We run first-person-view flying courses in halls and over mown grass, and renew our training fleet every year.
We need a 2.5 inch FPV quadcopter frame, with the drives and electronics we already stock fitted to it.

1. Volume: 200 craft a year.
2. Drives: 1203 brushless motors, 7,500 rpm per volt, four M2 holes on a 9 mm circle, 7 A peak. Three-blade 2.5 inch propellers, which we treat as consumables. Supply is 7.4 V through an XT30 plug (15 A, 30 A peak).
3. Boards: a flight controller 32 mm square and a video board 30 mm square, both drilled 25.5 × 25.5 mm for M2 on rubber grommets. The 13 × 10 mm receiver carries its aerial on the board, so the frame must not screen it.
4. Camera: 12.3 mm wide, 13.4 mm high, 12 mm deep, looking 25 degrees up. Seen from above, no propeller may come within 60 degrees of straight ahead at the lens, on either side.
5. Video antenna: 4.9 mm diameter, 23 mm long, all of it above the frame's battery deck.
6. Payload: a 50 g flight pack on a 10 mm strap. It loads its seat with 5 N in a hard pull-out.
7. Full thrust at least three times the flying weight.
8. Mass without the pack: 100 g at most.
9. Size with propellers turning: within 180 × 150 mm.
10. Trainees hit gates and land badly. Arm ends and tail must not take knocks on a bare hard edge, and the lens must not be the first thing to touch.
11. Any broken frame piece must be replaceable with hand tools, without soldering.
12. Cost aim: 125 dollars a craft for the pieces made for us, tooling apart.

## Design

I start with the weight. I allow 86 g for the craft and add the 50 g pack: 0.136 kg × 9.81 = 1.33 N. Three times that is 4 N, or 1 N a rotor. I size the structure for 1.5 N at each motor. The pack's 5 N on the deck is the other flight load. Crashes have no figure in the brief, so I will have to say what an arm bears.

**Keeping the propellers out of the picture**

The first choice is where the motors go. A square X is the obvious layout. At the 150 mm limit its motors stand 86.5 mm apart. With the lens 50.7 mm ahead of the centre, the front propeller discs begin about 53 degrees off the nose, and I need 60. A square X would therefore need a longer nose, further out in every crash.

I widen it instead: motors at ±46.6 mm across and ±34.2 mm along, 115.6 mm on the diagonal. The discs now begin 69.5 degrees off the nose. Fore and aft they clear each other by 68.4 − 63.5 = 4.9 mm, and they pass the cage plates 5.8 mm off and, in plan, the top plate's front corners 1.9 mm off. The swept size is 157 × 132 mm.

**One length for everything between plates**

The boards could lie side by side, but 62 mm of board in line would stretch the body. I stack them on four M2 screws and turn them 45 degrees, so that each board edge faces an arm and the motor leads run straight to their pads. Above the bottom plate come a 1 mm nut, two grommets squeezed to 4.2 mm each, a 2.8 mm lock nut and 0.8 mm of screw. That makes 13 mm, so a 14 mm bay leaves 1 mm under the top plate.

The camera is 12.3 mm wide and needs a soft wall on each side, so 14 mm suits the cage too. One 14 mm standoff therefore serves in all five places: three upright between the main plates and two across the cage. The two cage plates are also one piece, used on both sides. Both choices serve the cost aim.

**The plates, and what breaks first**

At 200 a year I want no mould for the structure. Flat sheet on a router needs only programs, and a broken piece is cheap to cut again. The bottom plate is 3 mm thick; the top and cage plates are 2 mm.

For material I weigh three sheets.
- Aluminium of the same thickness would add about 24 g by my estimate. That takes the craft to 110 g, over the limit.
- Carbon laminate is the strongest and stiffest for its weight, but it conducts under the boards, screens the receiver's aerial and costs more.
- Phenolic laminate insulates, lets radio through and is cheap to buy and cut.

I choose phenolic, knowing what it gives up. At its root an arm is 9.4 × 3 mm with 0.5 mm chamfers, a section modulus of about 13.5 mm³. Full thrust gives 1.5 N × 35.6 mm / 13.5 = 4 MPa, which is nothing. A blow of 40 N at the arm's end gives 40 × 49.5 / 13.5 = 147 MPa, near this laminate's bending strength. A hard crash will break an arm. If the fleet is flown harder, the same outlines can be cut from carbon, with the receiver's aerial moved outside the plates.

Routing shapes the plates. Window corners in the main plates have radii of 0.6 mm or more, and the tab slots end in 1.2 mm wide reliefs, so square tabs seat fully. The main plates are chamfered on both faces because leads, tape and the strap run over their edges.

The cage plates stand in slots in both main plates. Their shoulders rise 0.04 mm above the standoffs, so the top screws clamp them. The lens face sits 2.15 mm behind their front edges.

**Soft parts that grip by stretching**

Arm ends, tail, camera and antenna need something that gives. I use TPU throughout and draw each part slightly tight on what it holds: 3.3 mm bores on 3.5 mm standoffs, and a 14.2 mm camera mount in a 14 mm gap. Rigid nylon would neither grip nor fold.

Our printers do not take soft filament, so the seven TPU parts are injection moulded in four small moulds with hand slides. For 200 sets a year that is a heavy tool bill. A shop that prints TPU should print the same shapes.

The tip bumpers wrap the arm ends with a 1 mm skin, snap a peg into the arm's centre hole and are held by the two outer motor screws. Brass spacers in their soles let those screws tighten on metal. The heads of those screws end 3 mm under the plate, so each bumper has a soft foot 4 mm deep; one of 3 mm would let the steel land with it. One bumper serves all four arms. The video antenna stands in a tube leaning back 20 degrees, which brings it near upright when the craft flies nose down. Between the deck and the antenna's foot about 3 mm of tube holds only the lead, so it can fold there in a crash. The same mount carries a 1 mm TPU guard round each rear corner of the top plate. The guards stand 1 mm above the plate, because a slanting knock from above would otherwise reach bare laminate there, and they clear the propeller discs by 2.5 mm. The pack sits on a 2 mm EPDM pad glued to the top plate.

**Motors against the air**

The motor gives 60 / (2π × 7,500) = 1.27 mN·m per ampere, so 8.9 mN·m at 7 A. At an estimated 38,000 rpm under load that is 35 W at the shaft. Pushing 1.3 N through a 63.5 mm disc takes at least 17 W, so the propeller need only be about half efficient. Four rotors then give 5.2 N, or 3.9 times the flying weight.

Hovering needs 0.33 N a rotor at about 19,000 rpm and under 2 A. The propeller sits directly on the bell, with no reducer, and the motor's own two ball bearings carry it. At full throttle the motors take 28 A and the electronics under 1 A, just inside the plug's 30 A peak. The motors stand that for seconds only.

**Leads, assembly and repair**

Motor leads run along the arm tops under cloth tape. The battery lead is tied to the front standoff, which takes the pull of the plug. The capacitor lies on foam tape, and its slack leads leave the flight board free on its grommets. The flight board's USB socket opens through the bottom plate.

Assembly runs upward:
1. Bumpers, upright standoffs and stack screws go on the bottom plate.
2. Motors, capacitor and flight board follow, then the battery lead, receiver and video board.
3. The cage is built on the bench around the camera and pressed in.
4. The antenna mount slides over the rear standoffs, and the top plate closes everything with three screws.
5. The pad is stuck on, and the propellers go on last.

To change the bottom plate, the mechanic cuts the tape and tie, peels off the capacitor and receiver, and lifts them away with the motors and flight board as one soldered harness.

**Check against the brief**

- Volume: routing and turning suit 200 a year. The moulds are the weak economic point.
- Drives and boards: met on their own hole patterns.
- Plug: met in hovering, at under 4 × 2 + 1 = 9 A of the lasting 15 A. The peak isn't shown: 29 A against 30 A assumes that no motor draws more than 7 A with this propeller. The current must be measured, and the throttle capped if it is higher.
- Receiver not screened: met by the choice of laminate; range to be tested.
- Camera: met, 25 degrees up, with about 139 degrees clear of propellers. The tilt is fixed.
- Video antenna: met; its lowest edge is 2.4 mm above the top plate.
- Pack: met. 5 N puts about 8 MPa in the top plate at mid-span, and about 10 MPa at worst, across its rear windows, against the 147 MPa or so that breaks an arm. The 10 mm strap fits round the plate's sides, which run straight for nearly 28 mm.
- Thrust: 3.9 times by estimate; to be tested.
- Mass: 86 g by estimate; to be weighed. The drawn volumes at rough densities come to about 91 g, which is also within the limit and still leaves a thrust of 5.2 / (0.141 × 9.81) = 3.8 times the flying weight.
- Size: met, 157 × 132 mm.
- Knocks: met for the arm ends against gates and in landing, and met for the lens against any flat face wider than the 14 mm between the cage plates. A twig's end or another small tip can still touch the lens first. That stays open: the lens must get a clear cover before release. Met at the tail: a square knock meets soft parts, and a slanting one from above meets the guards round the top plate's corners. The propellers reach 31.7 mm from the motor axis and the bumpers only 14.9 mm, so a flat wall meets propellers first. In landing the four soft feet touch 1 mm before the screw heads. The 40 N that breaks an arm puts 40 / 50 = 0.8 MPa on a foot's 50 mm²; in a soft TPU with a modulus of 20 MPa that is 4% of 4 mm, under 0.2 mm. Drop tests must show that 1 mm is also enough when a foot lands on one edge.
- Repair: met for every frame piece; a new bottom plate also needs new tape, foam and tie, a new front standoff needs a new tie, and a new top plate needs a new pad.
- Cost: not costed, so the aim of 125 dollars is open until the pieces made for us are priced, which must come before release. The single standoff, the single cage plate and the phenolic sheet serve it.

One more weakness is vibration. I estimate an arm's first bending mode near 190 Hz, while hovering turns the rotors at about 320 Hz. Every take-off passes through it, so the gyro signal must be tested.

design.py (build123d, millimetres) builds the pieces and their assembly, and ends with product, the parts list, where each made piece names the folder of its shop programs. Its other words: bodies: what moves as one, the first standing still; joins: how the copies of a body hold; joints: a tree, each at 0 in the pose drawn; cables: drawn only; order: each copy with the way it comes from, and how far; show: about six seconds of the product at work; in_place: wound, tied or threaded where it sits; carries: the load of its use; yearly: how many are made in a year; spec: the ratings, loads, sizes and flows of such a product; drives: what moves each axis; tools: tool points with their payload; balances: it walks, flies, swims or balances. Part 1 of 2:

FILE: design.py
"""A 2.5 inch FPV quadcopter frame, with the drives and electronics that it carries.

The nose points to -y and +x is the craft's left. Heights count from the bottom plate's underside.
"""
from math import atan2, cos, degrees, hypot, radians, sin, sqrt, tan

from build123d import *


# ---- Frame
BOTTOM_T, TOP_T, CAGE_T, PAD_T = 3, 2, 2, 2
BAY = 14                                   # clear height between the plates, and the length of all five standoffs
TOP_Z = BOTTOM_T + BAY
DECK_Z = TOP_Z + TOP_T
EDGE, WINDOW_EDGE = 0.5, 0.4               # chamfers on both faces of the two main plates
WINDOW_R = 0.7
MOTOR_X, MOTOR_Y = 46.6, 34.2              # wide X, 115.6 across
ARM = hypot(MOTOR_X, MOTOR_Y)
ARM_ANGLE = degrees(atan2(MOTOR_Y, MOTOR_X))
M2, M2_PITCH, M2_CORE, M2_CLEAR = 2, 0.4, 1.6, 2.2
MOTOR_PCD, MOTOR_BORE = 9, 4.5             # standard face of 11xx to 13xx motors: 4 x M2 on a 9 mm circle
STACK = 25.5                               # standard whoop board pattern, turned 45 degrees
STACK_R = STACK / sqrt(2)
STACK_HOLES = [(STACK_R, 0), (0, STACK_R), (-STACK_R, 0), (0, -STACK_R)]
POST_D, POST_THREAD, POST_EDGE = 3.5, 5.5, 0.2     # standard M2 round standoff
REAR_X, REAR_Y, FRONT_Y = 8.5, 32.4, -27
POSTS = [(0, FRONT_Y), (REAR_X, REAR_Y), (-REAR_X, REAR_Y)]
SINK_D, SINK_H, SINK_RIM = 3.8, 1.2, 0.1   # DIN 965 M2 head

# ---- Bottom plate
ROOT_HALF, WAIST_HALF, PAD_HALF = 4.7, 4, 6.4
WAIST_FROM, WAIST_TO, PAD_FROM = 32, 48, 52.6     # along the arm from the centre
TIP_FROM, TIP_TO = 7.8, 14.9               # along the arm from the motor
NOSE_Y, PRONG_Y, SHOULDER_Y, TAIL_Y = -54.5, -51.9, -30.2, 35.5
NOSE_HALF, CHEST_HALF, BELLY_HALF, TAIL_HALF = 12, 14, 20.7, 12.7
TAIL = [(TAIL_HALF, 27.5, 6), (11.2, TAIL_Y, 2.5)]
TIP_WINDOW = [(7.3, -3.5, 0.6), (11.6, 0, 0.6), (7.3, 3.5, 0.6)]
SIDE_WINDOW = [(7.9, 1.4, 0.6), (14, 1.4, 0.6), (14, 3.2, 0.6), (13.1, 4.2, 0.6)]
USB_WINDOW = [(4.2, 9.9, 1), (5.5, 11, 1), (5.5, 16.2, 0.8), (3.2, 16.2, 0.8), (1.8, 14.9, 0.8)]
NOSE_WINDOWS = [[(1.5, -36.5, 0.7), (4.8, -36.5, 0.7), (4.8, -43.5, 0.7), (1.5, -39, 0.7)]]
CHIN_WINDOW = [(0, -41.5, 0.7), (4.6, -48, 0.7), (3, -50.5, 0.7)]

# ---- Cage: u runs up its front edge, w forward along the lens
TILT = 25
CAGE_Y, CAGE_Z = -50.6, 18.4               # midway between the cross standoffs
CAGE_X = BAY / 2 + CAGE_T / 2
CROSS_U, CAGE_RIM = 11.6, 2.65
CAGE_BACK, CAGE_HEEL, CAGE_TAIL = -31.5, -34.1, -17.5
TOP_TAB, LOW_TAB, NOSE_TAB = (-24.8, -20), (-43.9, -39.2), -50
SLOT_PLAY = 0.1                            # for the sheet's thickness, all of it on the slot's outer side
TAB_GRIP, NOTCH_PLAY = 0.02, 0.1           # at each end: the tabs are a push fit in the closed slots, and free in the open notches
TAB_SHORT, TAB_R = 0.2, 0.4                # the tabs' round corners lead them in
SHOULDER_Z = TOP_Z + 0.04                  # above the standoffs, so that the top screws press the cage down
RELIEF_R, EAR_D, EAR_SPAN = 0.8, 1.2, 3.5  # reliefs at the roots of tabs and in the corners of slots
UPPER_WINDOW = [(10.2, -4.4), (10.2, -11.8), (3.7, -15.2), (3.7, -4.4)]
LOWER_WINDOW = [(-3.7, -4.4), (-3.7, -14.6), (-5, -15), (-9, -8.2), (-8, -4.4)]
SIDE_SLOT = [(1.1, -4.2), (1.1, -14.4), (-1.1, -14.4), (-1.1, -4.2)]

# ---- Top plate and pad
TOP_HALF, TOP_WIDE_HALF, TOP_FRONT, TOP_BACK = 11.3, 13.1, -33.2, 35.5
NOTCH_Y, NOTCH_HALF, NOTCH_R = 27.5, 6.5, 1.5
STRAP_EAR_Y, STRAP_EAR = 15, 1.7
LONG_WINDOW_X, LONG_WINDOW = 6.1, (3.4, 16.4)
SHORT_SLOTS_Y, SHORT_SLOT = (-13, 12.5), (3.2, 2)
REAR_WINDOW = [(1.2, 22.3, 0.7), (6.7, 28.9, 0.9), (8.9, 27.1, 0.9), (8.9, 18.2, 0.9), (4.7, 18.2, 0.9)]
PAD_REAR_WINDOW = [*REAR_WINDOW[:3], (8.1, 18.2, 0.9), REAR_WINDOW[4]]
PAD_WIDE_HALF, PAD_FRONT, PAD_BACK = 10.9, -15.8, 30
PAD_WINDOW = [(1.6, -8.1, 1), (2.4, -7.2, 0.5), (4, -7.2, 0.5), (4.6, -8.5, 1), (8.1, -8.5, 1.3), (8.1, 8.4, 1.3),
              (4.6, 8.4, 1.2), (4, 7, 0.5), (2.2, 7, 0.5), (2, 9.4, 1.3)]

# ---- Soft parts, drawn as moulded: they reach into what they grip
SQUEEZE, SKIN, SOLE = 0.1, 1, 1
PEG_H, PEG_EDGE = 2, 0.4                   # snaps into the arm's centre hole, 0.5 under the motor's shaft
CAP_Z = BOTTOM_T + SKIN
FOOT = 4                                   # the tip bumpers stand this far under the plate, 1 below the outer motor screws' heads
CAP_FROM, WING_FROM = 6.85, 2.2
TONGUE_TIP, TONGUE_R, HEAD_ROOM = -3.3, 2.45, 4
SPACER_D = 3                               # in a tip bumper's sole, so that a motor screw tightens on metal
FOOT_HOLLOW = [(7.8, -5, 0.8), (13.6, 0, 0.8), (7.8, 5, 0.8)]
CAP_EDGE, LEAD_IN = 1, 0.3
TAIL_CAP_Y, TAIL_WING_Y = 28.2, 25.2
SLEEVE_D, SLEEVE_BORE, SLEEVE_TOP = 5.6, POST_D - 2 * SQUEEZE, SHOULDER_Z
WEB_Z, WEB_FRONT = 8.1, 30.9
GUARD_Z, GUARD_TOP, GUARD_PLAY = TOP_Z - 2, DECK_Z + SKIN, 0.1             # round the top plate's rear corners
TUBE_D, TUBE_BORE, TUBE_LEAN, TUBE_Y, TUBE_L = 8, 5.3, 20, 31.8, 38.6   # the tube's axis crosses WEB_Z at TUBE_Y
ANTENNA_D, ANTENNA_SEAT, ANTENNA_L, SEAT_BORE = 4.9, 15, 23, 3.6         # along the tube; it folds below the antenna
ANTENNA_GRIP = 8                           # the bore is tight for this length, and opens out above it
RINGS_Z, COAX_SLOT, COAX_AT = (6, 7.9), (6, 3), 3.8
RIB_D, RIB_TOP, RIB_SLANT = 2.6, 27, 6     # the rib up the tube's front runs out this far along the tube
CRADLE_X, CRADLE_AT, CRADLE_OUT, CRADLE_D, CRADLE_T = 4.9, 4.2, 5, 2.4, 0.8     # a T antenna can be tied into these
MOUNT_HALF, MOUNT_RIM, MOUNT_FACE, LENS_SEAT = BAY / 2 + SQUEEZE, 2.7, 1.3, 0.5
MOUNT_BROW = [(CROSS_U, 1.8, 0), (6, 1.8, 0), (3, MOUNT_FACE, 0)]
CHIN_FLAT = 1.6                            # takes the gate
MOUNT_BACK = [(-CROSS_U - MOUNT_RIM, 0, 0), (-CROSS_U - MOUNT_RIM, -CHIN_FLAT, 0),
              (-10.5, -8.3, 2), (-7.6, -15.2, 1), (7.6, -15.2, 0), (14.5, -12.6, 1.5)]
MOUNT_CHEEK, CHEEK_T = [(7.8, 1.1, 0), (11, 2.5, 0), (CROSS_U, 0, 0)], 1.2
LENS_U, LENS_HOLE, HOOD_D, LUG_X, LUG_GRIP = 0.8, 8.6, 16, 9.6, 0.04
SIDE_OPEN = -4                             # behind this the mount is two jaws, which spread until their lugs sit in the cage
LIP, LIP_LAND, LIP_LEAD = 1, 0.8, 1.6      # square behind the camera's sensor board, slanted on the way in
CORE_X, CORE_W, CORE_END = 2.9, 4, -3.6    # two pockets in the back of each jaw keep its walls even
CORES = [(11.1, 3), (-9, 2.4)]             # u, height

# ---- Bought units
CAMERA_W, CAMERA_H, CAMERA_FRONT, CAMERA_L, LENS_D = 12.3, 13.4, -1.5, 12, 8.2
SHAFT_D, BEARING_D, BEARING_W = 1.5, 4, 2
BEARING_Z = (0.3, 4.2)
STATOR_D, STATOR_H, STATOR_Z, SLOTS, POLES = 12, 3, 3, 9, 12
STEM_R, YOKE_R, SHOE_R, TOOTH_W, MAGNET_R, IRON_R = 2.5, 3.1, 5.5, 1, 6.2, 7.1
BELL_D, BELL_Z, BELL_RIM_Z, MOTOR_H, MOTOR_FOOT = 15.4, 2.6, 6.3, 8.9, 2
HUB_D, HUB_H, HUB_PCD = 10, 5, 5           # standard T-mount: 1.5 mm shaft, 2 x M2 at 5 mm
# Blade of a 2.5 x 2 inch propeller: radius, leading edge (y, z), trailing edge (y, z), thickness
BLADE = [(3.6, 2.4, 4.1, -2.4, 0.9, 1.3), (7, 4.4, 4.8, -4.2, 0.3, 1.1), (11, 5.8, 5.2, -5.6, -0.4, 0.9),
         (16, 4.7, 4.8, -5.3, 0.2, 0.8), (21, 2.2, 4.1, -5.8, 1.1, 0.7), (26, -2.2, 3.2, -7.5, 1.6, 0.6),
         (30.1, -8.6, 2.2, -10, 1.9, 0.4)]
NUT_H, LOCK_NUT_H, LOCK_HEX_H = 1, 2.8, 1.8                              # the stack screws stand two pitches out of the lock nuts
BOARD_HOLE, PCB_T = 3, 1
GROMMET_D, GROMMET_H = 4.5, 4.2            # as squeezed by the lock nuts; 5 high when free
GROMMET_Z = (BOTTOM_T + NUT_H, BOTTOM_T + NUT_H + GROMMET_H)
FC_Z, VTX_Z = (z + (GROMMET_H - PCB_T) / 2 for z in GROMMET_Z)
FC_SIDE, VTX_SIDE, PAD_ROW, SOLDER, USB_Y = 32, 30, 14.7, 0.2, 12.5
USB_SHELL, USB_L, VTX_USB = (8.9, 3.2), 7, -4.5        # standard USB-C socket
LEAD_D, LEAD_PITCH = 1.1, 1.2
BATTERY_PADS = (2.4, 5.6)                  # on top, along the flight board's front left edge
CAN_PADS = (6, 8.4)                        # on the same rail, underneath
RX_PADS = (4.6, 6, 7.4, 8.8)               # along its rear left edge
FOAM_T, FOAM_L, FOAM_W, FOAM_DENT = SKIN, 9, 6, 0.3
CAN_D, CAN_L, CAN_AT, CAN_LEAD_D = 6.3, 11, (3.4, -5.9), 1.4             # its sealed end, from the front standoff
CAN_Z = BOTTOM_T + FOAM_T - FOAM_DENT + CAN_D / 2
LEG_D, LEG_L, LEG_PITCH, LEG_SLEEVE_L = 0.6, 2, 2.5, 3.5                 # the legs are cut short and sleeved
RX_W, RX_L, RX_Y = 10, 13, 28              # taped to the plate; its antenna end lies on the rear bumper's lip, 2 inside its back
RX_PAD_X = (4.2, 3, 1.8, 0.6)
FRAME_SCREW, STACK_SCREW, PROP_SCREW, MOTOR_SCREW = 6, 16, 7, 5
TAPE_AT, TAPE_W, TAPE_T = 35, 7, 0.25
PHASE_SLEEVE, PHASE_Z = (ARM - 13, ARM - 7.2), BOTTOM_T + TAPE_T + LEAD_D / 2      # along the arm
BATTERY_LEAD_D, LEAD_Z, LEAD_SKEW = 2.2, 8.6, 15       # the sleeved pair passes behind the front standoff, one lead above the other
LEAD_Y = POST_D / 2 + BATTERY_LEAD_D / 2 + TAPE_T
LEAD_RUN, LEAD_TURN, LEAD_R, LEAD_RISE = (2.5, -3.5), 95, 7, 10          # it then turns aft and rises 5 clear of the propeller
TIE_W, TIE_T, TIE_HEAD = 2, 0.8, (2.4, 3.4, 3.2)
PLUG_AT, PLUG_LEAN, PLUG_L, PLUG_COLLAR = (-20, 2, 37), 50, 13.7, 3
CUP_PITCH, CUP_D, CUP_L, CUP_SLEEVE_L = 5, 3.2, 3, 9
# Each rotor: name, side, end, spin seen from above (props out), and where its first blade stands
ROTORS = [("front left", 1, -1, 1, 0), ("front right", -1, -1, -1, 72), ("rear right", -1, 1, 1, 50), ("rear left", 1, 1, -1, -3)]

ON_FLOOR = (Align.CENTER, Align.CENTER, Align.MIN)
HANGING = (Align.CENTER, Align.CENTER, Align.MAX)


# ---- Sketch helpers
def profile(corners):
    """A closed outline through corners (x, y, radius)."""
    with BuildSketch() as sketch:
        Polygon(*[c[:2] for c in corners], align=None)
        for x, y, radius in corners:
            if radius:
                fillet(sketch.vertices().sort_by_distance((x, y, 0))[0], radius)
    return sketch.sketch


def flipped(corners, sx=1, sy=1):
    return [(sx * x, sy * y, r) for x, y, r in corners]


def both_sides(half):
    return half + [(-x, y, r) for x, y, r in reversed(half) if x]


def on_arm(s, v, side=1, end=1):
    """The point s along an arm and v off it toward the nose or tail."""
    a = radians(ARM_ANGLE)
    return side * (s * cos(a) - v * sin(a)), end * (s * sin(a) + v * cos(a))


def arm_root(x, v, end):
    """Where the arm's edge meets the body's side at x."""
    a = radians(ARM_ANGLE)
    return on_arm((x + v * sin(a)) / cos(a), v, 1, end)


def on_cage(u, w):
    """(y, z) of a point in the cage's slanted frame."""
    a = radians(TILT)
    return CAGE_Y + u * sin(a) - w * cos(a), CAGE_Z + u * cos(a) + w * sin(a)


def on_board(n, t, side, end):
    """The point n toward one edge of the stack and t along it toward the nose or tail."""
    return side * (n - t) / sqrt(2), end * (n + t) / sqrt(2)


def tab_slot(side, y0, y1, ears):
    """A slot for the cage plate on that side, with relieved corners at the ends that ears names."""
    x = side * (CAGE_X + SLOT_PLAY / 2)
    with BuildSketch() as sketch:
        with Locations((x, (y0 + y1) / 2)):
            Rectangle(CAGE_T + SLOT_PLAY, y1 - y0)
        with Locations(*[(x, (y0 + EAR_D / 2, y1 - EAR_D / 2)[k]) for k in ears]):
            SlotOverall(EAR_SPAN, EAR_D)
    return sketch.sketch


def rim_edges(part):
    faces = part.faces().filter_by(Plane.XY).sort_by(Axis.Z)
    return faces[0].outer_wire().edges() + faces[-1].outer_wire().edges()


def window_edges(part):
    faces = part.faces().filter_by(Plane.XY).sort_by(Axis.Z)
    return [e for face in (faces[0], faces[-1]) for wire in face.inner_wires() for e in wire.edges()]


# ---- Laminate plates
def bottom_outline():
    def arm(end, first):
        edge = [(WAIST_FROM, WAIST_HALF, 40), (WAIST_TO, WAIST_HALF, 12), (PAD_FROM, PAD_HALF, 2), (ARM + TIP_FROM, PAD_HALF, 2.5)]
        run = [(s, first * v, r) for s, v, r in edge] + [(ARM + TIP_TO, 0, 2)] + [(s, -first * v, r) for s, v, r in reversed(edge)]
        return [(*on_arm(s, v, 1, end), r) for s, v, r in run]

    return profile(both_sides([
        (3.7, NOSE_Y, 2), (CAGE_X, PRONG_Y, 2), (NOSE_HALF, PRONG_Y, 1.3), (NOSE_HALF, SHOULDER_Y - 1, 1.5), (CHEST_HALF, SHOULDER_Y + 1, 1.2),
        (*arm_root(CHEST_HALF, ROOT_HALF, -1), 1.8), *arm(-1, 1), (*arm_root(BELLY_HALF, -ROOT_HALF, -1), 6),
        (*arm_root(BELLY_HALF, -ROOT_HALF, 1), 6), *arm(1, -1), (*arm_root(TAIL_HALF, ROOT_HALF, 1), 1.6), *TAIL]))


def bottom_windows():
    windows = [both_sides(CHIN_WINDOW)] + [flipped(both_sides(USB_WINDOW), 1, end) for end in (1, -1)]
    windows += [flipped(w, side) for w in NOSE_WINDOWS for side in (1, -1)]
    for _, side, end, *_ in ROTORS:
        windows += [flipped(SIDE_WINDOW, side, end), [(*on_arm(ARM + s, v, side, end), r) for s, v, r in TIP_WINDOW]]
    return [profile(w) for w in windows]


def bottom_slots():
    return [slot for side in (1, -1) for slot in (
        tab_slot(side, LOW_TAB[0] + TAB_GRIP, LOW_TAB[1] - TAB_GRIP, (0, 1)), tab_slot(side, NOSE_Y, NOSE_TAB + NOTCH_PLAY, (1,)))]


def motor_holes(side, end):
    """The two outer holes of a motor, then the two inner ones."""
    k = MOTOR_PCD / 2 / sqrt(2)
    return [on_arm(ARM + s, v, side, end) for s in (k, -k) for v in (k, -k)]


MOTORS = [(side * MOTOR_X, end * MOTOR_Y) for _, side, end, *_ in ROTORS]
MOTOR_HOLES = [motor_holes(side, end) for _, side, end, *_ in ROTORS]
BOTTOM_HOLES = [p for holes in MOTOR_HOLES for p in holes] + STACK_HOLES + POSTS


def make_bottom_plate():
    with BuildPart() as plate:
        extrude(bottom_outline(), BOTTOM_T)
        chamfer(rim_edges(plate), EDGE)
        for window in bottom_windows():
            extrude(window, BOTTOM_T, mode=Mode.SUBTRACT)
        chamfer(window_edges(plate), WINDOW_EDGE)
        for slot in bottom_slots():
            extrude(slot, BOTTOM_T, mode=Mode.SUBTRACT)
        with Locations(*BOTTOM_HOLES):
            Hole(M2_CLEAR / 2)
        with Locations(*MOTORS):
            Hole(MOTOR_BORE / 2)
    return plate.part


def strap_ear(x):
    return [(x, STRAP_EAR_Y - 2.8, 1.5), (x + STRAP_EAR, STRAP_EAR_Y - 1.4, 1.2), (x + STRAP_EAR, STRAP_EAR_Y + 1.4, 1.2), (x, STRAP_EAR_Y + 2.8, 1.5)]


def top_outline():
    return profile(both_sides([
        (11.4, TOP_FRONT, 1), (TOP_WIDE_HALF, TOP_FRONT + 1.6, 1), (TOP_WIDE_HALF, -18.9, 1), (TOP_HALF, -16.9, 1.5), *strap_ear(TOP_HALF),
        (TOP_HALF, TOP_BACK, 2.4), (NOTCH_HALF, TOP_BACK, 2.4), (0, NOTCH_Y, NOTCH_R)]))


def top_windows():
    half_w, half_l = LONG_WINDOW[0] / 2, LONG_WINDOW[1] / 2
    long = [(LONG_WINDOW_X + sx * half_w, sy * half_l, 1.1) for sx, sy in ((-1, -1), (1, -1), (1, 1), (-1, 1))]
    short = [[(LONG_WINDOW_X + sx * SHORT_SLOT[0] / 2, y + sy * SHORT_SLOT[1] / 2, 0.8) for sx, sy in ((-1, -1), (1, -1), (1, 1), (-1, 1))] for y in SHORT_SLOTS_Y]
    return [profile(flipped(w, side)) for w in (long, *short, REAR_WINDOW) for side in (1, -1)]


def top_slots():
    return [slot for side in (1, -1) for slot in (
        tab_slot(side, TOP_TAB[0] + TAB_GRIP, TOP_TAB[1] - TAB_GRIP, (0, 1)), tab_slot(side, TOP_FRONT - 2, CAGE_BACK + NOTCH_PLAY, (1,)))]


def make_top_plate():
    with BuildPart() as plate:
        extrude(top_outline(), TOP_T)
        chamfer(rim_edges(plate), EDGE)
        for window in top_windows():
            extrude(window, TOP_T, mode=Mode.SUBTRACT)
        chamfer(window_edges(plate), WINDOW_EDGE)
        for slot in top_slots():
            extrude(slot, TOP_T, mode=Mode.SUBTRACT)
        with Locations(*[(x, y, TOP_T) for x, y in POSTS]):
            CounterSinkHole(M2_CLEAR / 2, SINK_D / 2 + SINK_RIM, counter_sink_angle=90)
    return plate.part


def cage_outline():
    top_u = CROSS_U + CAGE_RIM
    brow_w = (CAGE_Y + top_u * sin(radians(TILT)) - CAGE_BACK) / cos(radians(TILT))
    notch = [(8.7, CAGE_RIM, 0.5), (6.9, 1, 0.7), (5.9, 1, 0.7), (4, CAGE_RIM, 0.5)]
    front = [(-13.3, CAGE_RIM, 2.2), *[(-u, w, r) for u, w, r in notch], *reversed(notch), (top_u, CAGE_RIM, 2.3), (top_u, brow_w, 1)]
    with BuildSketch() as sketch:
        add(profile([
            *[(*on_cage(u, w), r) for u, w, r in front], (CAGE_BACK, SHOULDER_Z, 0),
            (TOP_TAB[0], SHOULDER_Z, 0), (TOP_TAB[0], DECK_Z, TAB_R), (TOP_TAB[1], DECK_Z, TAB_R), (TOP_TAB[1], SHOULDER_Z, 0),
            (CAGE_TAIL, SHOULDER_Z, 0), (CAGE_TAIL, 13.4, 1),
            (CAGE_HEEL, 9.4, 1.5), (CAGE_HEEL, BOTTOM_T, 0),
            (LOW_TAB[1], BOTTOM_T, 0), (LOW_TAB[1], TAB_SHORT, TAB_R), (LOW_TAB[0], TAB_SHORT, TAB_R), (LOW_TAB[0], BOTTOM_T, 0),
            (NOSE_TAB, BOTTOM_T, 0), (NOSE_TAB, TAB_SHORT, TAB_R), (NOSE_TAB - 1.6, TAB_SHORT, 1)]))
        with Locations((CAGE_BACK + RELIEF_R, SHOULDER_Z), (TOP_TAB[0] - RELIEF_R, SHOULDER_Z), (TOP_TAB[1] + RELIEF_R, SHOULDER_Z),
                       (LOW_TAB[1] + RELIEF_R, BOTTOM_T), (LOW_TAB[0] - RELIEF_R, BOTTOM_T), (NOSE_TAB + RELIEF_R, BOTTOM_T)):
            Circle(RELIEF_R, mode=Mode.SUBTRACT)
    return sketch.sketch


def cage_windows():
    return [profile([(*on_cage(u, w), WINDOW_R) for u, w in window]) for window in (UPPER_WINDOW, SIDE_SLOT, LOWER_WINDOW)]


CROSS_HOLES = [on_cage(u, 0) for u in (CROSS_U, -CROSS_U)]


def make_cage_plate():
    with BuildPart() as plate:
        extrude(cage_outline(), CAGE_T)
        for window in cage_windows():
            extrude(window, CAGE_T, mode=Mode.SUBTRACT)
        with Locations(*CROSS_HOLES):
            Hole(M2_CLEAR / 2)
    return plate.part


def make_standoff():
    with BuildPart() as post:
        Cylinder(POST_D / 2, BAY, align=ON_FLOOR)
        chamfer(post.edges().filter_by(GeomType.CIRCLE), POST_EDGE)
        Hole(M2_CORE / 2)
        with Locations((0, 0, 0), (0, 0, BAY - POST_THREAD)):
            Cylinder(M2 / 2, POST_THREAD, align=ON_FLOOR, mode=Mode.SUBTRACT)
    return post.part


def pad_outline():
    return profile(both_sides([(PAD_WIDE_HALF, PAD_FRONT, 3), *strap_ear(PAD_WIDE_HALF), (PAD_WIDE_HALF, PAD_BACK, 2), (3.2, PAD_BACK, 2), (0, NOTCH_Y, 1)]))


def pad_windows():
    return [profile(both_sides(PAD_WINDOW)), profile(PAD_REAR_WINDOW), profile(flipped(PAD_REAR_WINDOW, -1))]


def make_battery_pad():
    with BuildPart() as pad:
        extrude(pad_outline(), PAD_T)
        for window in pad_windows():
            extrude(window, PAD_T, mode=Mode.SUBTRACT)
    return pad.part


# ---- Soft parts
def tip_plan(grow, start):
    """The arm's tip about its motor axis, grown all round."""
    half, lean = PAD_HALF + grow, atan2(PAD_HALF, TIP_TO - TIP_FROM)
    corner = TIP_FROM + grow * tan(lean / 2)
    return profile([(start, -half, 0), (corner, -half, 2.5 + grow), (TIP_TO + grow / sin(lean), 0, 2 + grow), (corner, half, 2.5 + grow), (start, half, 0)])


def plate_pocket(plan):
    """The room for the chamfered bottom plate in a bumper, whose lip presses on it."""
    with BuildPart() as room:
        extrude(plan, BOTTOM_T - SQUEEZE)
        chamfer(rim_edges(room), EDGE)
    return room.part


def make_tip_bumper():
    """A cap over the arm's tip. It is pushed on with its tongue bent down; the peg snaps into the centre hole, and the two outer motor screws keep it there."""
    k, start = MOTOR_PCD / 2 / sqrt(2), TONGUE_TIP
    with BuildPart() as bumper:
        extrude(Plane.XY.offset(-FOOT) * tip_plan(SKIN, start), FOOT + CAP_Z)
        chamfer(bumper.faces().sort_by(Axis.Z)[-1].edges(), CAP_EDGE)
        chamfer(bumper.faces().sort_by(Axis.Z)[0].edges(), 0.3)
        add(plate_pocket(tip_plan(0, start - 1)), mode=Mode.SUBTRACT)
        with BuildSketch(Plane.XZ):
            Polygon((start, 0), (WING_FROM, 0), (WING_FROM, 0.4), (CAP_FROM, BOTTOM_T), (CAP_FROM, CAP_Z), (start, CAP_Z), align=None)
            Polygon((start, -SOLE), (start, -FOOT), (CAP_FROM - 0.4, -FOOT), (WING_FROM + 1.4, -SOLE), align=None)
        extrude(amount=10, both=True, mode=Mode.SUBTRACT)
        tongue = [(start, 0, TONGUE_R), (WING_FROM + 1.8, -8, 0), (20, -8, 0), (20, 8, 0), (WING_FROM + 1.8, 8, 0)]
        extrude(profile(tongue), 5, both=True, mode=Mode.INTERSECT)
        with BuildPart() as peg:
            Cylinder((MOTOR_BORE + SQUEEZE) / 2, PEG_H, align=ON_FLOOR)
            chamfer(peg.faces().sort_by(Axis.Z)[-1].edges(), PEG_EDGE)
        with Locations((k, k, -SOLE), (k, -k, -SOLE)):
            Cylinder((SPACER_D - SQUEEZE) / 2, SOLE, align=ON_FLOOR, mode=Mode.SUBTRACT)
            Cylinder(HEAD_ROOM / 2, FOOT, align=HANGING, mode=Mode.SUBTRACT)              # room for the heads
        extrude(Plane.XY.offset(-FOOT) * profile(FOOT_HOLLOW), FOOT - SOLE, mode=Mode.SUBTRACT)
    return bumper.part


def tail_plan(grow, start):
    (x0, y0, r0), (x1, y1, r1) = TAIL
    return profile(both_sides([(x0 + grow, start, 0), (x0 + grow, y0 + grow / 8, r0 + grow), (x1 + 0.8 * grow, y1 + grow, r1 + grow)]))


def make_rear_bumper():
    start = TAIL_WING_Y - 3
    with BuildPart() as bumper:
        extrude(Plane.XY.offset(-SOLE) * tail_plan(SKIN, start), SOLE + CAP_Z)
        chamfer(rim_edges(bumper), SKIN - 0.1)
        add(plate_pocket(tail_plan(0, start - 1)), mode=Mode.SUBTRACT)
        with BuildSketch(Plane.YZ):
            Polygon((start, -SOLE), (TAIL_WING_Y + 1.2, -SOLE), (TAIL_WING_Y, 0.6), (TAIL_CAP_Y, BOTTOM_T), (TAIL_CAP_Y, CAP_Z), (start, CAP_Z), align=None)
        extrude(amount=20, both=True, mode=Mode.SUBTRACT)
        with Locations(*POSTS[1:]):
            Cylinder(HEAD_ROOM / 2, SOLE, align=HANGING, mode=Mode.SUBTRACT)              # the screw heads bear on the plate
            Cylinder(SLEEVE_BORE / 2, CAP_Z, align=ON_FLOOR, mode=Mode.SUBTRACT)
        with Locations(*[(x, y, CAP_Z) for x, y in POSTS[1:]]):
            Cone(SLEEVE_BORE / 2, SLEEVE_BORE / 2 + LEAD_IN, LEAD_IN, align=HANGING, mode=Mode.SUBTRACT)
    return bumper.part


POCKET_HALF = CAMERA_W / 2 - SQUEEZE


def camera_pocket(front):
    """The camera's room from the side, from front backward: tight on the lens holder, a groove for the sensor board, and the lips."""
    seat, board, lip = CAMERA_FRONT - CAMERA_L + PCB_T + SQUEEZE, CAMERA_H / 2 - SQUEEZE, CAMERA_H / 2 - LIP
    wall = [(POCKET_HALF, front), (POCKET_HALF, seat + 2 * PCB_T), (board, seat + PCB_T), (board, seat), (lip, seat), (lip, seat - LIP_LAND),
            (lip + LIP_LEAD, seat - LIP_LAND - LIP_LEAD), (lip + LIP_LEAD, -3 * CAMERA_L)]
    return Plane.YZ * profile([(LENS_U + u, w, 0) for u, w, _ in both_sides([(u, w, 0) for u, w in wall])])


def make_camera_mount():
    """Built face up: X across, Y up the cage's front edge (u), Z along the lens (w)."""
    side = [*MOUNT_BROW, (-CROSS_U, MOUNT_FACE, 0), *MOUNT_BACK, (CROSS_U + MOUNT_RIM, 0, 0)]
    cheeks = [flipped(MOUNT_CHEEK, s) for s in (1, -1)]
    with BuildPart() as mount:
        extrude(Plane.YZ * profile(side), MOUNT_HALF, both=True)
        with BuildSketch(Plane.YZ):
            with Locations((CROSS_U, 0), (-CROSS_U, 0)):
                Circle(MOUNT_RIM)
        extrude(amount=MOUNT_HALF, both=True)
        for s in (1, -1):
            for cheek in cheeks:
                extrude(Plane.YZ.offset(s * MOUNT_HALF) * profile(cheek), CHEEK_T, dir=(-s, 0, 0))
        extrude(camera_pocket(CAMERA_FRONT), POCKET_HALF, both=True, mode=Mode.SUBTRACT)
        extrude(camera_pocket(SIDE_OPEN), MOUNT_HALF, both=True, mode=Mode.SUBTRACT)
        with BuildSketch(Plane.XY.offset(CORE_END)):
            for u, height in CORES:
                with Locations((CORE_X, u), (-CORE_X, u)):
                    RectangleRounded(CORE_W, height, 1)
        extrude(amount=-CAMERA_L, taper=-1, mode=Mode.SUBTRACT)
        for s in (1, -1):
            for window in (UPPER_WINDOW, LOWER_WINDOW):                                   # lugs that fill the cage's windows and flank the camera
                with BuildPart() as lug:
                    with BuildSketch(Plane.YZ.offset(s * POCKET_HALF)):
                        add(profile([(u, w, WINDOW_R) for u, w in window]))
                        offset(amount=LUG_GRIP)
                    extrude(amount=s * (LUG_X - POCKET_HALF))
                    chamfer(lug.faces().sort_by(Axis.X)[-1 if s > 0 else 0].edges(), LEAD_IN)
        with BuildSketch(Plane.YZ):
            with Locations((CROSS_U, 0), (-CROSS_U, 0)):
                Circle(SLEEVE_BORE / 2)
        extrude(amount=MOUNT_HALF, both=True, mode=Mode.SUBTRACT)
        with Locations(*[Location((s * MOUNT_HALF, u, 0), (0, -s * 90, 0)) for s in (1, -1) for u in (CROSS_U, -CROSS_U)]):
            Cone(SLEEVE_BORE / 2 + LEAD_IN, SLEEVE_BORE / 2, LEAD_IN, align=ON_FLOOR, mode=Mode.SUBTRACT)
        with Locations((0, LENS_U, LENS_SEAT)):
            Cylinder(HOOD_D / 2, 3, align=ON_FLOOR, mode=Mode.SUBTRACT)
        with Locations((0, LENS_U, CAMERA_FRONT)):
            Cylinder(LENS_HOLE / 2, LENS_SEAT - CAMERA_FRONT, align=ON_FLOOR, mode=Mode.SUBTRACT)
    return mount.part


TUBE = Plane((0, TUBE_Y, WEB_Z), x_dir=(1, 0, 0), z_dir=(0, sin(radians(TUBE_LEAN)), cos(radians(TUBE_LEAN))))


def tube_room(past=1):
    """The tube's bore, carried on past its mouth. The antenna stands on a shoulder; a rod from below pushes it out."""
    tight, mouth = (ANTENNA_D - SQUEEZE) / 2, TUBE_BORE / 2 + LEAD_IN
    with BuildPart() as room:
        with BuildSketch(Plane(TUBE.origin, TUBE.x_dir, -TUBE.y_dir)):
            Polygon((0, -2), (SEAT_BORE / 2, -2), (SEAT_BORE / 2, ANTENNA_SEAT), (tight, ANTENNA_SEAT), (tight, ANTENNA_SEAT + ANTENNA_GRIP),
                    (TUBE_BORE / 2, TUBE_L - LEAD_IN), (mouth, TUBE_L), (mouth, TUBE_L + past), (0, TUBE_L + past), align=None)
        revolve(axis=Axis(TUBE.origin, TUBE.z_dir))
    return room.part


def coax_way():
    """The way in for the coaxial lead, square to the tube"""
    with BuildPart() as way:
        with BuildSketch(Plane(TUBE.origin + TUBE.z_dir * COAX_AT, TUBE.x_dir, -TUBE.y_dir)):
            SlotOverall(*COAX_SLOT, rotation=90)
        extrude(amount=TUBE_D)
    return way.part


def corner_plan(side, grow, past=0):
    """One of the top plate's rear corners, grown, and carried on past its inner and front ends."""
    x, y = TOP_HALF + grow, TOP_BACK + grow
    return profile(flipped([(NOTCH_HALF - past, WEB_FRONT - past, 0), (x, WEB_FRONT - past, 0), (x, y, 2.4 + grow), (NOTCH_HALF - past, y, 0)], side))


def corner_guard(side):
    """A soft wall round the corner, open above, so that the top plate drops in."""
    with BuildPart() as guard:
        extrude(Plane.XY.offset(GUARD_Z) * corner_plan(side, GUARD_PLAY + SKIN), GUARD_TOP - GUARD_Z)
        extrude(Plane.XY.offset(TOP_Z) * corner_plan(side, GUARD_PLAY, 1), DECK_Z, mode=Mode.SUBTRACT)
    return guard.part


def antenna_mount_blank():
    """As it leaves the mould, with solid sleeves."""
    with BuildPart() as mount:
        with Locations(TUBE.offset(-2)):
            Cylinder(TUBE_D / 2, TUBE_L + 2, align=ON_FLOOR)
        fillet(mount.faces().sort_by(Axis.Z)[-1].edges(), LEAD_IN)
        with Locations(TUBE.location * Location((0, (RIB_D - TUBE_D) / 2 + 0.1, RIB_TOP), (-RIB_SLANT, 0, 0))):
            Cylinder(RIB_D / 2, RIB_TOP - 6, align=HANGING)
        split(bisect_by=Plane.XY.offset(WEB_Z))
        with Locations((0, WEB_FRONT, WEB_Z)):
            Box(2 * REAR_X, REAR_Y + SLEEVE_D / 2 - 0.2 - WEB_FRONT, SLEEVE_TOP - WEB_Z, align=(Align.CENTER, Align.MIN, Align.MIN))
        wedge = both_sides([(0, NOTCH_Y, NOTCH_R), (NOTCH_HALF, TOP_BACK, 0.5)])           # fills the top plate's notch
        extrude(Plane.XY.offset(WEB_Z) * profile(wedge), DECK_Z - WEB_Z)
        with Locations(*[(x, y, CAP_Z) for x, y in POSTS[1:]]):
            Cylinder(SLEEVE_D / 2, SLEEVE_TOP - CAP_Z, align=ON_FLOOR)
        add([corner_guard(side) for side in (1, -1)])
        with Locations(*[(x, y, z) for x, y in POSTS[1:] for z in RINGS_Z]):
            Torus(SLEEVE_D / 2 + 0.1, 0.2, mode=Mode.SUBTRACT)
        for x in (CRADLE_X, -CRADLE_X):
            with BuildSketch(Plane(TUBE.origin + TUBE.x_dir * x, TUBE.y_dir, TUBE.x_dir)):
                with Locations((CRADLE_OUT, CRADLE_AT)):
                    Rectangle(CRADLE_OUT, CRADLE_D + 2 * CRADLE_T, align=(Align.MAX, Align.CENTER))
                    Circle(CRADLE_D / 2, mode=Mode.SUBTRACT)
            extrude(amount=CRADLE_T, both=True)
        add([tube_room(), coax_way()], mode=Mode.SUBTRACT)
    return mount.part


def make_antenna_mount():
    with BuildPart() as mount:
        add(antenna_mount_blank())
        with Locations(*[(x, y, CAP_Z) for x, y in POSTS[1:]]):
            Cylinder(SLEEVE_BORE / 2, BAY, align=ON_FLOOR, mode=Mode.SUBTRACT)
            Cone(SLEEVE_BORE / 2 + LEAD_IN, SLEEVE_BORE / 2, LEAD_IN, align=ON_FLOOR, mode=Mode.SUBTRACT)
    return mount.part


# ---- Motor: brushless outrunner 1203, 7500 rpm per volt. z = 0 is the arm's top, -x points along the leads.
def ring(outer, inner, z, height):
    with BuildPart() as part:
        with BuildSketch(Plane.XY.offset(z)):
            Circle(outer / 2)
            Circle(inner / 2, mode=Mode.SUBTRACT)
        extrude(amount=height)
    return part.part


def make_motor_base():
    with BuildPart() as base:
        with BuildSketch():
            Circle(3.8)
            for turn in (45, -45):
                SlotCenterToCenter(MOTOR_PCD, 3.6, rotation=turn)
            with PolarLocations(MOTOR_PCD / 2, 4, 45):
                Circle(M2 / 2, mode=Mode.SUBTRACT)
        extrude(amount=MOTOR_FOOT)
        with Locations((-5.4, 0, 0)):
            Box(3.6, 3.6, 1.3, align=ON_FLOOR)                                            # lead exit
        Cylinder(STEM_R, BEARING_Z[1] + BEARING_W, align=ON_FLOOR)
        Hole(BEARING_D / 2 - 0.3)
        Cylinder(BEARING_D / 2, BEARING_Z[0] + BEARING_W, align=ON_FLOOR, mode=Mode.SUBTRACT)
        with Locations((0, 0, BEARING_Z[1])):
            Cylinder(BEARING_D / 2, BEARING_W, align=ON_FLOOR, mode=Mode.SUBTRACT)
    return base.part


def make_motor_stator():
    with BuildPart() as stator:
        with BuildSketch(Plane.XY.offset(STATOR_Z)):
            Circle(STATOR_D / 2)
            Circle(SHOE_R, mode=Mode.SUBTRACT)
            with PolarLocations(STATOR_D / 2, SLOTS, 180 / SLOTS):
                Rectangle(2, 0.9, mode=Mode.SUBTRACT)
            with PolarLocations((YOKE_R + SHOE_R) / 2, SLOTS):
                Rectangle(SHOE_R - YOKE_R + 0.4, TOOTH_W)
            Circle(YOKE_R)
            Circle(STEM_R, mode=Mode.SUBTRACT)
        extrude(amount=STATOR_H)
    return stator.part


def make_motor_winding():
    with BuildPart() as winding:
        for k in range(SLOTS):
            with BuildSketch(Plane(Rot(0, 0, k * 360 / SLOTS) * Plane.YZ.offset(YOKE_R + 0.15).location)):
                with Locations((0, STATOR_Z + STATOR_H / 2)):
                    RectangleRounded(TOOTH_W + 1.2, STATOR_H + 1, 0.8)
                    Rectangle(TOOTH_W, STATOR_H, mode=Mode.SUBTRACT)
            extrude(amount=2.05)
        add(ring(2 * YOKE_R + 0.8, 2 * YOKE_R - 0.6, STATOR_Z - 0.4, 0.35))               # the phases' crossovers
    return winding.part


def make_bearing_outer_ring():
    return ring(BEARING_D, 2.5, 0, BEARING_W)


def make_bearing_inner_ring():
    return ring(2.4, SHAFT_D, 0, BEARING_W)


def make_motor_bell():
    boss_z = MOTOR_H - 2
    with BuildPart() as bell:
        with BuildSketch(Plane.XZ):
            Polygon((SHAFT_D / 2, BEARING_Z[1] + BEARING_W), (1.15, BEARING_Z[1] + BEARING_W), (1.15, boss_z), (5.6, boss_z), (6.8, BELL_RIM_Z),
                    (BELL_D / 2, BELL_RIM_Z), (BELL_D / 2 - 0.4, BELL_RIM_Z + 0.6), (4.2, MOTOR_H - 0.7), (4.2, MOTOR_H), (SHAFT_D / 2, MOTOR_H), align=None)
        revolve(axis=Axis.Z)
        with BuildSketch(Plane.XY.offset(BELL_RIM_Z)):
            Circle(7)
            Circle(4.4, mode=Mode.SUBTRACT)
            with PolarLocations(5.7, 6):
                Rectangle(4, 1.2, mode=Mode.SUBTRACT)
        extrude(amount=3, mode=Mode.SUBTRACT)
        with PolarLocations(HUB_PCD / 2, 4):
            Hole(M2 / 2)
    return bell.part


def make_motor_flux_ring():
    return ring(BELL_D, 2 * IRON_R, BELL_Z, BELL_RIM_Z - BELL_Z)


def make_motor_magnets():
    with BuildPart() as magnets:
        add(ring(2 * IRON_R, 2 * MAGNET_R, STATOR_Z - 0.1, STATOR_H + 0.2))
        with PolarLocations(MAGNET_R, POLES):
            Box(1.4, 0.6, MOTOR_H, align=ON_FLOOR, mode=Mode.SUBTRACT)
    return magnets.part


def make_motor_shaft():
    with BuildPart() as shaft:
        with Locations((0, 0, -0.5)):
            Cylinder(SHAFT_D / 2, MOTOR_H + 4.5, align=ON_FLOOR)
        chamfer(shaft.edges().filter_by(GeomType.CIRCLE), 0.2)
        Cylinder(1.15, BEARING_Z[0], align=ON_FLOOR)                                      # retaining clip
    return shaft.part


def blade_section(x, y0, z0, y1, z1, thick):
    lead, trail = Vector(x, y0, z0), Vector(x, y1, z1)
    chord = trail - lead
    up = Vector(1, 0, 0).cross(-chord).normalized()
    crest = lead + chord * 0.4 + up * 0.04 * chord.length
    nose, tail = up * thick * 0.2, up * thick * 0.12
    with BuildLine() as section:
        Spline(lead + nose, crest + up * thick / 2, trail + tail)
        Line(trail + tail, trail - tail)
        Spline(trail - tail, crest - up * thick / 2, lead - nose)
        Line(lead - nose, lead + nose)
    return Face(section.wire())


def make_propeller_ccw():
    with BuildPart() as blade:
        loft([blade_section(*row) for row in BLADE])
    with BuildPart() as propeller:
        Cylinder(HUB_D / 2, HUB_H, align=ON_FLOOR)
        chamfer(propeller.edges().filter_by(GeomType.CIRCLE), 0.3)
        with PolarLocations(0, 3):
            add(blade.part)
        Hole(SHAFT_D / 2 + 0.01)
        with PolarLocations(HUB_PCD / 2, 2, 90):
            Hole(M2_CLEAR / 2)
        with PolarLocations(3.6, 2):
            Hole(0.5)
    return propeller.part


def make_propeller_cw():
    with BuildPart() as propeller:
        add(mirror(make_propeller_ccw(), Plane.XZ, mode=Mode.PRIVATE))
    return propeller.part


# ---- Electronics: bought units, their layout
DIAMOND = Rot(0, 0, 45)


def chips(rows, z, align):
    """Packages (x, y, length, width, height) square to a stack board's edges."""
    return [DIAMOND * Pos(x, y, z) * Box(length, width, high, align=align, mode=Mode.PRIVATE) for x, y, length, width, high in rows]


def stack_board(side):
    with BuildSketch() as sketch:
        RectangleRounded(side, side, (side - STACK) / 2, rotation=45)
        with Locations(*STACK_HOLES):
            Circle(2.8)
            Circle(BOARD_HOLE / 2, mode=Mode.SUBTRACT)
    return sketch.sketch


def motor_pads(side, end):
    return [on_board(PAD_ROW, -2.2 + 1.8 * k, side, end) for k in (-1, 0, 1)]


def usb_mouth():
    with BuildSketch() as mouth:
        SlotOverall(8.3, 2.6)
        Rectangle(6.7, 0.7, mode=Mode.SUBTRACT)
    return mouth.sketch


def power_pad(t):
    return on_board(PAD_ROW - 0.4, t, 1, -1)


def make_flight_controller():
    with BuildPart() as board:
        extrude(stack_board(FC_SIDE), PCB_T)
        add(chips([(0, 0, 7, 7, 0.9), (0, 7, 3, 2.5, 0.9), (6.5, -7, 4, 4, 1.2), (-7, 6.5, 3.2, 2.5, 0.8), (0, -7.5, 5, 4, 0.8),
                   (7.5, 0, 3, 3, 0.9), (-8, -6, 3, 6, 0.7), (7, 7, 3, 3, 0.9), (-8, 1, 2, 1.2, 1.2)], PCB_T, ON_FLOOR))    # processor, gyro, converter, memory, shunt
        add(chips([(6.8, 14, 6, 4, 2.9)], PCB_T, ON_FLOOR))                               # JST-SH socket to the video unit
        for turn in range(4):                                                             # each motor's six transistors and its controller
            with Locations(Rot(0, 0, 90 * turn)):
                add(chips([(x, y, 2.4, 2.4, 0.8) for x in (10.4, 13.5) for y in (-2.8, 0, 2.8)] + [(4.5, 0, 3, 3, 0.8)], 0, HANGING))
        with BuildSketch(Plane((0, USB_Y, 0))):
            SlotOverall(*USB_SHELL)                                                       # upright USB-C socket, in the bottom plate's window
        extrude(amount=-FC_Z)
        with BuildSketch(Plane((0, USB_Y, -1))):
            add(usb_mouth())
        extrude(amount=-FC_Z, mode=Mode.SUBTRACT)
        with Locations(*[Location((*p, PCB_T), 45 * side * end) for _, side, end, *_ in ROTORS for p in motor_pads(side, end)]):
            Box(2.2, 1.4, SOLDER, align=ON_FLOOR)
        with Locations(*[Location((*power_pad(t), PCB_T), -45) for t in BATTERY_PADS]):
            Box(3, 2.4, SOLDER, align=ON_FLOOR)
        with Locations(*[Location((*power_pad(t), 0), -45) for t in CAN_PADS]):
            Box(3, 1.6, SOLDER, align=HANGING)
        with Locations(*[Location((*on_board(PAD_ROW, t, 1, 1), PCB_T), 45) for t in RX_PADS]):
            Box(1.8, 1, SOLDER, align=ON_FLOOR)
    return board.part


def make_video_unit():
    with BuildPart() as board:
        extrude(stack_board(VTX_SIDE), PCB_T)
        add(chips([(0, 0, 19, 19, 1.8)], PCB_T, ON_FLOOR) + chips([(0, 0, 19, 19, 1.2)], 0, HANGING))      # shielding cans
        add(chips([(6.8, 13, 6, 4, 2.9), (-6.5, -12.5, 6, 3, 1.6), (12.5, 6.5, 2.6, 2.6, 1.6)], PCB_T, ON_FLOOR))    # supply, camera and U.FL sockets
        mouth = Plane((*on_board(VTX_SIDE / 2 + 0.5, VTX_USB, 1, -1), PCB_T + USB_SHELL[1] / 2), x_dir=(1, 1, 0), z_dir=(1, -1, 0))
        with BuildSketch(mouth):
            SlotOverall(*USB_SHELL)
        extrude(amount=-USB_L)
        extrude(mouth * usb_mouth(), 1 - USB_L, mode=Mode.SUBTRACT)
    return board.part


def make_grommet():
    with BuildPart() as grommet:
        Cylinder(GROMMET_D / 2, GROMMET_H, align=ON_FLOOR)
        fillet(grommet.edges().filter_by(GeomType.CIRCLE), 0.6)
        add(ring(GROMMET_D + 1, BOARD_HOLE, (GROMMET_H - PCB_T) / 2, PCB_T), mode=Mode.SUBTRACT)
        Hole(M2 / 2 + 0.02)
    return grommet.part


def make_camera():
    """In the mount's frame, about the lens axis."""
    back = CAMERA_FRONT - CAMERA_L
    with BuildPart() as camera:
        with Locations((0, 0, CAMERA_FRONT)):
            Box(CAMERA_W, CAMERA_W, CAMERA_L - 2, align=HANGING)
        fillet(camera.edges().filter_by(Axis.Z), 0.8)
        chamfer(camera.faces().sort_by(Axis.Z)[-1].edges(), 0.5)
        with Locations((0, 0, back + 1)):
            Box(CAMERA_W - 0.3, CAMERA_H, 1, align=ON_FLOOR)                              # sensor board
        with Locations((2.5, -3, back)):
            Box(5, 3, 1, align=ON_FLOOR)                                                  # socket of the coaxial cable
        with Locations((0, 0, CAMERA_FRONT)):
            Cylinder(LENS_D / 2, LENS_SEAT - CAMERA_FRONT, align=ON_FLOOR)
        with Locations((0, 0, LENS_SEAT)):
            Cylinder(3, 0.8, align=HANGING, mode=Mode.SUBTRACT)
    return camera.part


def make_camera_lens():
    with BuildPart() as lens:
        with BuildSketch(Plane.XZ):
            with BuildLine():
                Polyline((0, 0.8), (0, 0), (3, 0), (3, 0.2))
                RadiusArc((3, 0.2), (0, 0.8), -7.8)
            make_face()
        revolve(axis=Axis.Z)
    return lens.part


def make_video_antenna():
    with BuildPart() as antenna:
        Cylinder(ANTENNA_D / 2, ANTENNA_L, align=ON_FLOOR)
        chamfer(antenna.edges().filter_by(GeomType.CIRCLE), 0.2)
    return antenna.part


def make_receiver():
    with BuildPart() as receiver:
        Box(RX_W, RX_L, PCB_T, align=ON_FLOOR)
        with Locations((-2, -1.5, PCB_T)):
            Box(5, 5, 0.9, align=ON_FLOOR)
        with Locations((2.8, 1, PCB_T)):
            Box(4, 4, 0.9, align=ON_FLOOR)
        with Locations((0, RX_L / 2 - 1.2, PCB_T)):
            Box(5, 2, 1.2, align=ON_FLOOR)                                                # ceramic antenna
        with Locations(*[(x, -RX_L / 2 + 1.6, PCB_T) for x in RX_PAD_X]):
            Box(0.9, 2, SOLDER, align=ON_FLOOR)
    return receiver.part


def make_foam_tape():
    with BuildPart() as tape:
        Box(FOAM_L, FOAM_W, FOAM_T, align=ON_FLOOR)
    return tape.part


def make_capacitor():
    """Its legs stand up from the sealed end, at z = 0."""
    with BuildPart() as capacitor:
        Cylinder(CAN_D / 2, CAN_L, align=HANGING)
        fillet(capacitor.edges().filter_by(GeomType.CIRCLE), 0.5)
        with Locations((0, 0, -1.6)):
            Torus(CAN_D / 2 + 0.2, 0.5, mode=Mode.SUBTRACT)
        with GridLocations(LEG_PITCH, 0, 2, 1):
            Cylinder(LEG_D / 2, LEG_L, align=ON_FLOOR)
    return capacitor.part


def shrunk(bores):
    """Heat-shrink sleeve along z, through bores (diameter, z)."""
    with BuildPart() as sleeve:
        with BuildSketch(Plane.XZ):
            Polygon(*[(d / 2 + TAPE_T, z) for d, z in bores], *[(d / 2, z) for d, z in reversed(bores)], align=None)
        revolve(axis=Axis.Z)
    return sleeve.part


def make_leg_sleeve():
    return shrunk([(LEG_D, 0), (LEG_D, 0.5), (CAN_LEAD_D, 1.3), (CAN_LEAD_D, LEG_SLEEVE_L)])

def make_battery_plug():
    """XT30U male; its two solder cups point down. Minus is on the bevelled side (+y), plus on the square one."""
    with BuildPart() as plug:
        body = [(-2.6, -5.1, 0.5), (2.6, -5.1, 0.5), (2.6, 3.7, 0.5), (1.2, 5.1, 0.5), (-1.2, 5.1, 0.5), (-2.6, 3.7, 0.5)]
        extrude(profile(body), PLUG_L)
        with BuildSketch(Plane.XY.offset(PLUG_L)):
            add(profile(body))
            offset(amount=-0.6)
        extrude(amount=-7, mode=Mode.SUBTRACT)
        with BuildSketch(Plane.XY.offset(PLUG_COLLAR)):                                   # the seam of its rear collar
            Rectangle(PLUG_L, PLUG_L)
            add(offset(profile(body), -0.3, mode=Mode.PRIVATE), mode=Mode.SUBTRACT)
        extrude(amount=0.4, mode=Mode.SUBTRACT)
        with Locations((0, CUP_PITCH / 2, -CUP_L), (0, -CUP_PITCH / 2, -CUP_L)):
            Cylinder(1, 15.5, align=ON_FLOOR)
            Cylinder(CUP_D / 2, CUP_L, align=ON_FLOOR)
        with Locations(*[(x, 0, PLUG_COLLAR + z) for x in (2.6, -2.6) for z in (1.3, 2.4)]):
            Box(0.6, 7, 0.6, mode=Mode.SUBTRACT)
    return plug.part


def make_cup_sleeve():
    """From the plug's housing over a solder cup and down its lead."""
    return shrunk([(BATTERY_LEAD_D, -CUP_SLEEVE_L), (BATTERY_LEAD_D, -CUP_L - 2), (CUP_D, -CUP_L), (CUP_D, 0)])


def lead_path():
    """The middle of the battery pair, from the front standoff's axis."""
    with BuildLine() as path:
        run = Line(*[(x, LEAD_Y) for x in LEAD_RUN])
        turn = JernArc(run @ 1, run % 1, LEAD_R, -LEAD_TURN)
        TangentArc(turn @ 1, turn @ 1 + (turn % 1 + Vector(0, 0, 1)) * LEAD_RISE, tangent=turn % 1)
    return path.wire()


def make_lead_sleeve():
    """Shrunk over the two battery leads."""
    with BuildPart() as sleeve:
        with BuildSketch(Plane.YZ.offset(LEAD_RUN[0])):
            with Locations((LEAD_Y, 0)):
                SlotCenterToCenter(BATTERY_LEAD_D, BATTERY_LEAD_D + 2 * TAPE_T, rotation=90)
                SlotCenterToCenter(BATTERY_LEAD_D, BATTERY_LEAD_D, rotation=90, mode=Mode.SUBTRACT)
        sweep(path=lead_path())
    return sleeve.part


def make_cable_tie():
    """Drawn tight round the standoff and the battery pair, slantwise over their crossing."""
    front, back = -POST_D / 2, 2 * LEAD_Y - POST_D / 2
    post, pair = POST_D / sqrt(2) + TIE_W / 2, (BATTERY_LEAD_D + TAPE_T) * sqrt(2) + TIE_W / 2
    inside = both_sides([(post, front, 1.5), (pair + 0.6, back, 1.3)])
    with BuildPart() as tie:
        with BuildSketch():
            add(profile(inside))
            offset(amount=TIE_T)
            add(profile(inside), mode=Mode.SUBTRACT)
        extrude(amount=TIE_W / 2, both=True)
        with Locations((pair + 0.3, LEAD_Y - 1)):
            Box(*TIE_HEAD, align=(Align.MIN, Align.CENTER, Align.CENTER))
    return tie.part


def make_phase_sleeve():
    """Shrunk over a motor's three leads where they leave it; x runs along the arm."""
    with BuildPart() as sleeve:
        with BuildSketch(Plane.YZ):
            SlotCenterToCenter(2 * LEAD_PITCH, LEAD_D + 2 * TAPE_T)
            SlotCenterToCenter(2 * LEAD_PITCH, LEAD_D, mode=Mode.SUBTRACT)
        extrude(amount=PHASE_SLEEVE[1] - PHASE_SLEEVE[0])
    return sleeve.part


def make_lead_tape():
    """Wound round an arm and its three leads; x runs along the arm."""
    bundle = 1.5 * LEAD_PITCH + 0.2
    inside = both_sides([(WAIST_HALF - EDGE, 0, 0), (WAIST_HALF, EDGE, 0), (WAIST_HALF, BOTTOM_T - EDGE, 0), (WAIST_HALF - EDGE, BOTTOM_T, 0), (bundle, BOTTOM_T + LEAD_D + 0.15, 0)])
    with BuildPart() as tape:
        with BuildSketch(Plane.YZ):
            add(profile(inside))
            offset(amount=TAPE_T)
            add(profile(inside), mode=Mode.SUBTRACT)
        extrude(amount=TAPE_W / 2, both=True)
    return tape.part


# ---- Fasteners: the head bears on z = 0 and the shank points down
def screw(section, length, top, key):
    with BuildPart() as part:
        tip = [(0, -length, 0), (M2 / 2 - 0.2, -length, 0), (M2 / 2, 0.2 - length, 0)]
        revolve(Plane.XZ * profile(tip + section + [(0, top, 0)]), Axis.Z)
        with BuildSketch(Plane.XY.offset(top)):
            RegularPolygon(key / 2, 6, major_radius=False)
        extrude(amount=-0.9, mode=Mode.SUBTRACT)
    return part.part


def make_cap_screw(length):
    return screw([(M2 / 2, 0, 0), (1.9, 0, 0), (1.9, 2, 0.2)], length, 2, 1.5)


def make_button_screw(length):
    return screw([(M2 / 2, 0, 0), (1.75, 0, 0), (1.75, 1.1, 0.9)], length, 1.1, 1.3)


def make_countersunk_screw(length):
    return screw([(M2 / 2, -1, 0), (SINK_D / 2, -SINK_RIM, 0), (SINK_D / 2, 0, 0)], length, 0, 1.3)


def make_spacer():
    return ring(SPACER_D, M2 + 0.1, 0, SOLE)


def hex_nut(height):
    with BuildPart() as nut:
        with BuildSketch():
            RegularPolygon(2, 6, major_radius=False)
            Circle(M2 / 2, mode=Mode.SUBTRACT)
        extrude(amount=height)
        revolve(Plane.XZ * profile([(0, 0, 0), (2, 0, 0), (2.4, 0.3, 0), (2.4, height - 0.3, 0), (2, height, 0), (0, height, 0)]), Axis.Z, mode=Mode.INTERSECT)
    return nut.part


def make_stack_nut():
    return hex_nut(NUT_H)


def make_lock_nut():
    with BuildPart() as nut:
        add(hex_nut(LOCK_HEX_H))
        with Locations((0, 0, LOCK_HEX_H)):
            Cylinder(1.9, LOCK_NUT_H - LOCK_HEX_H, align=ON_FLOOR)
        fillet(nut.faces().sort_by(Axis.Z)[-1].edges(), 0.5)
        Hole(M2 / 2)
    return nut.part


# ---- Places
def at(x=0, y=0, z=0, turn=(0, 0, 0)):
    """A place on the craft, which stands on the feet of its four tip bumpers."""
    return Location((x, y, z + FOOT), turn)


UP = (180, 0, 0)
HEADINGS = [degrees(atan2(y, x)) for x, y in MOTORS]
ARM_ENDS = [at(x, y, 0, (0, 0, a)) for (x, y), a in zip(MOTORS, HEADINGS)]
STATORS = [place * Pos(0, 0, BOTTOM_T) for place in ARM_ENDS]
BELLS = [at(x, y, BOTTOM_T, (0, 0, rotor[4])) for (x, y), rotor in zip(MOTORS, ROTORS)]
MOUNT = at(0, CAGE_Y, CAGE_Z, (90 - TILT, 0, 0))
NOSE_BAY = at(*POSTS[0], 0, (0, 0, LEAD_SKEW))
LEAD = NOSE_BAY * Pos(0, 0, LEAD_Z)
CAN = NOSE_BAY * Location((*CAN_AT, CAN_Z), (0, 90, 0))
LEGS = [CAN * Pos(s * LEG_PITCH / 2, 0, 0) for s in (1, -1)]
PLUG = at(*PLUG_AT, (-PLUG_LEAN, 0, 180))  # the bevelled side faces forward
CUPS = [PLUG * Pos(0, s * CUP_PITCH / 2, 0) for s in (-1, 1)]      # plus, minus

if __name__ == "__main__":
    cage_plate, standoff, grommet, nut, tape = make_cage_plate(), make_standoff(), make_grommet(), make_stack_nut(), make_lead_tape()
    tip_bumper, lock_nut, foam = make_tip_bumper(), make_lock_nut(), make_foam_tape()
    base, stator, winding, bell = make_motor_base(), make_motor_stator(), make_motor_winding(), make_motor_bell()
    flux_ring, magnets, shaft = make_motor_flux_ring(), make_motor_magnets(), make_motor_shaft()
    outer_ring, inner_ring = make_bearing_outer_ring(), make_bearing_inner_ring()
    ccw, cw = make_propeller_ccw(), make_propeller_cw()
    cup_sleeve, leg_sleeve, phase_sleeve = make_cup_sleeve(), make_leg_sleeve(), make_phase_sleeve()
    frame_screw, top_screw = make_button_screw(FRAME_SCREW), make_countersunk_screw(FRAME_SCREW)
    motor_screw, bumper_screw, spacer = make_cap_screw(MOTOR_SCREW), make_cap_screw(MOTOR_SCREW + SOLE), make_spacer()
    stack_screw, prop_screw = make_cap_screw(STACK_SCREW), make_cap_screw(PROP_SCREW)
    assembly = Compound(children=[
        at() * make_bottom_plate(),  # Bottom plate-1
        at(z=TOP_Z) * make_top_plate(),  # Top plate-1
        *[at(x - CAGE_T / 2) * Plane.YZ.location * cage_plate for x in (CAGE_X, -CAGE_X)],  # Cage plate
        *[at(x, y, BOTTOM_T) * standoff for x, y in POSTS],  # Standoff
        *[at(-BAY / 2, y, z, (0, 90, 0)) * standoff for y, z in CROSS_HOLES],  # Standoff
        MOUNT * make_camera_mount(),  # Camera mount-1
        at() * make_antenna_mount(),  # Antenna mount-1
        at() * make_rear_bumper(),  # Rear bumper-1
        *[place * tip_bumper for place in ARM_ENDS],  # Tip bumper
        at(z=DECK_Z) * make_battery_pad(),  # Battery pad-1
        at(*POSTS[0], 0, UP) * frame_screw,  # Frame screw-1
        *[at(s * (CAGE_X + CAGE_T / 2), y, z, (0, s * 90, 0)) * frame_screw for s in (1, -1) for y, z in CROSS_HOLES],  # Frame screw
        *[at(x, y, 0, UP) * frame_screw for x, y in POSTS[1:]],  # Frame screw
        *[at(x, y, DECK_Z) * top_screw for x, y in POSTS],  # Top screw
        *[place * base for place in STATORS],  # Motor base
        *[place * stator for place in STATORS],  # Motor stator
        *[place * winding for place in STATORS],  # Motor winding
        *[place * Pos(0, 0, z) * outer_ring for place in STATORS for z in BEARING_Z],  # Bearing outer ring
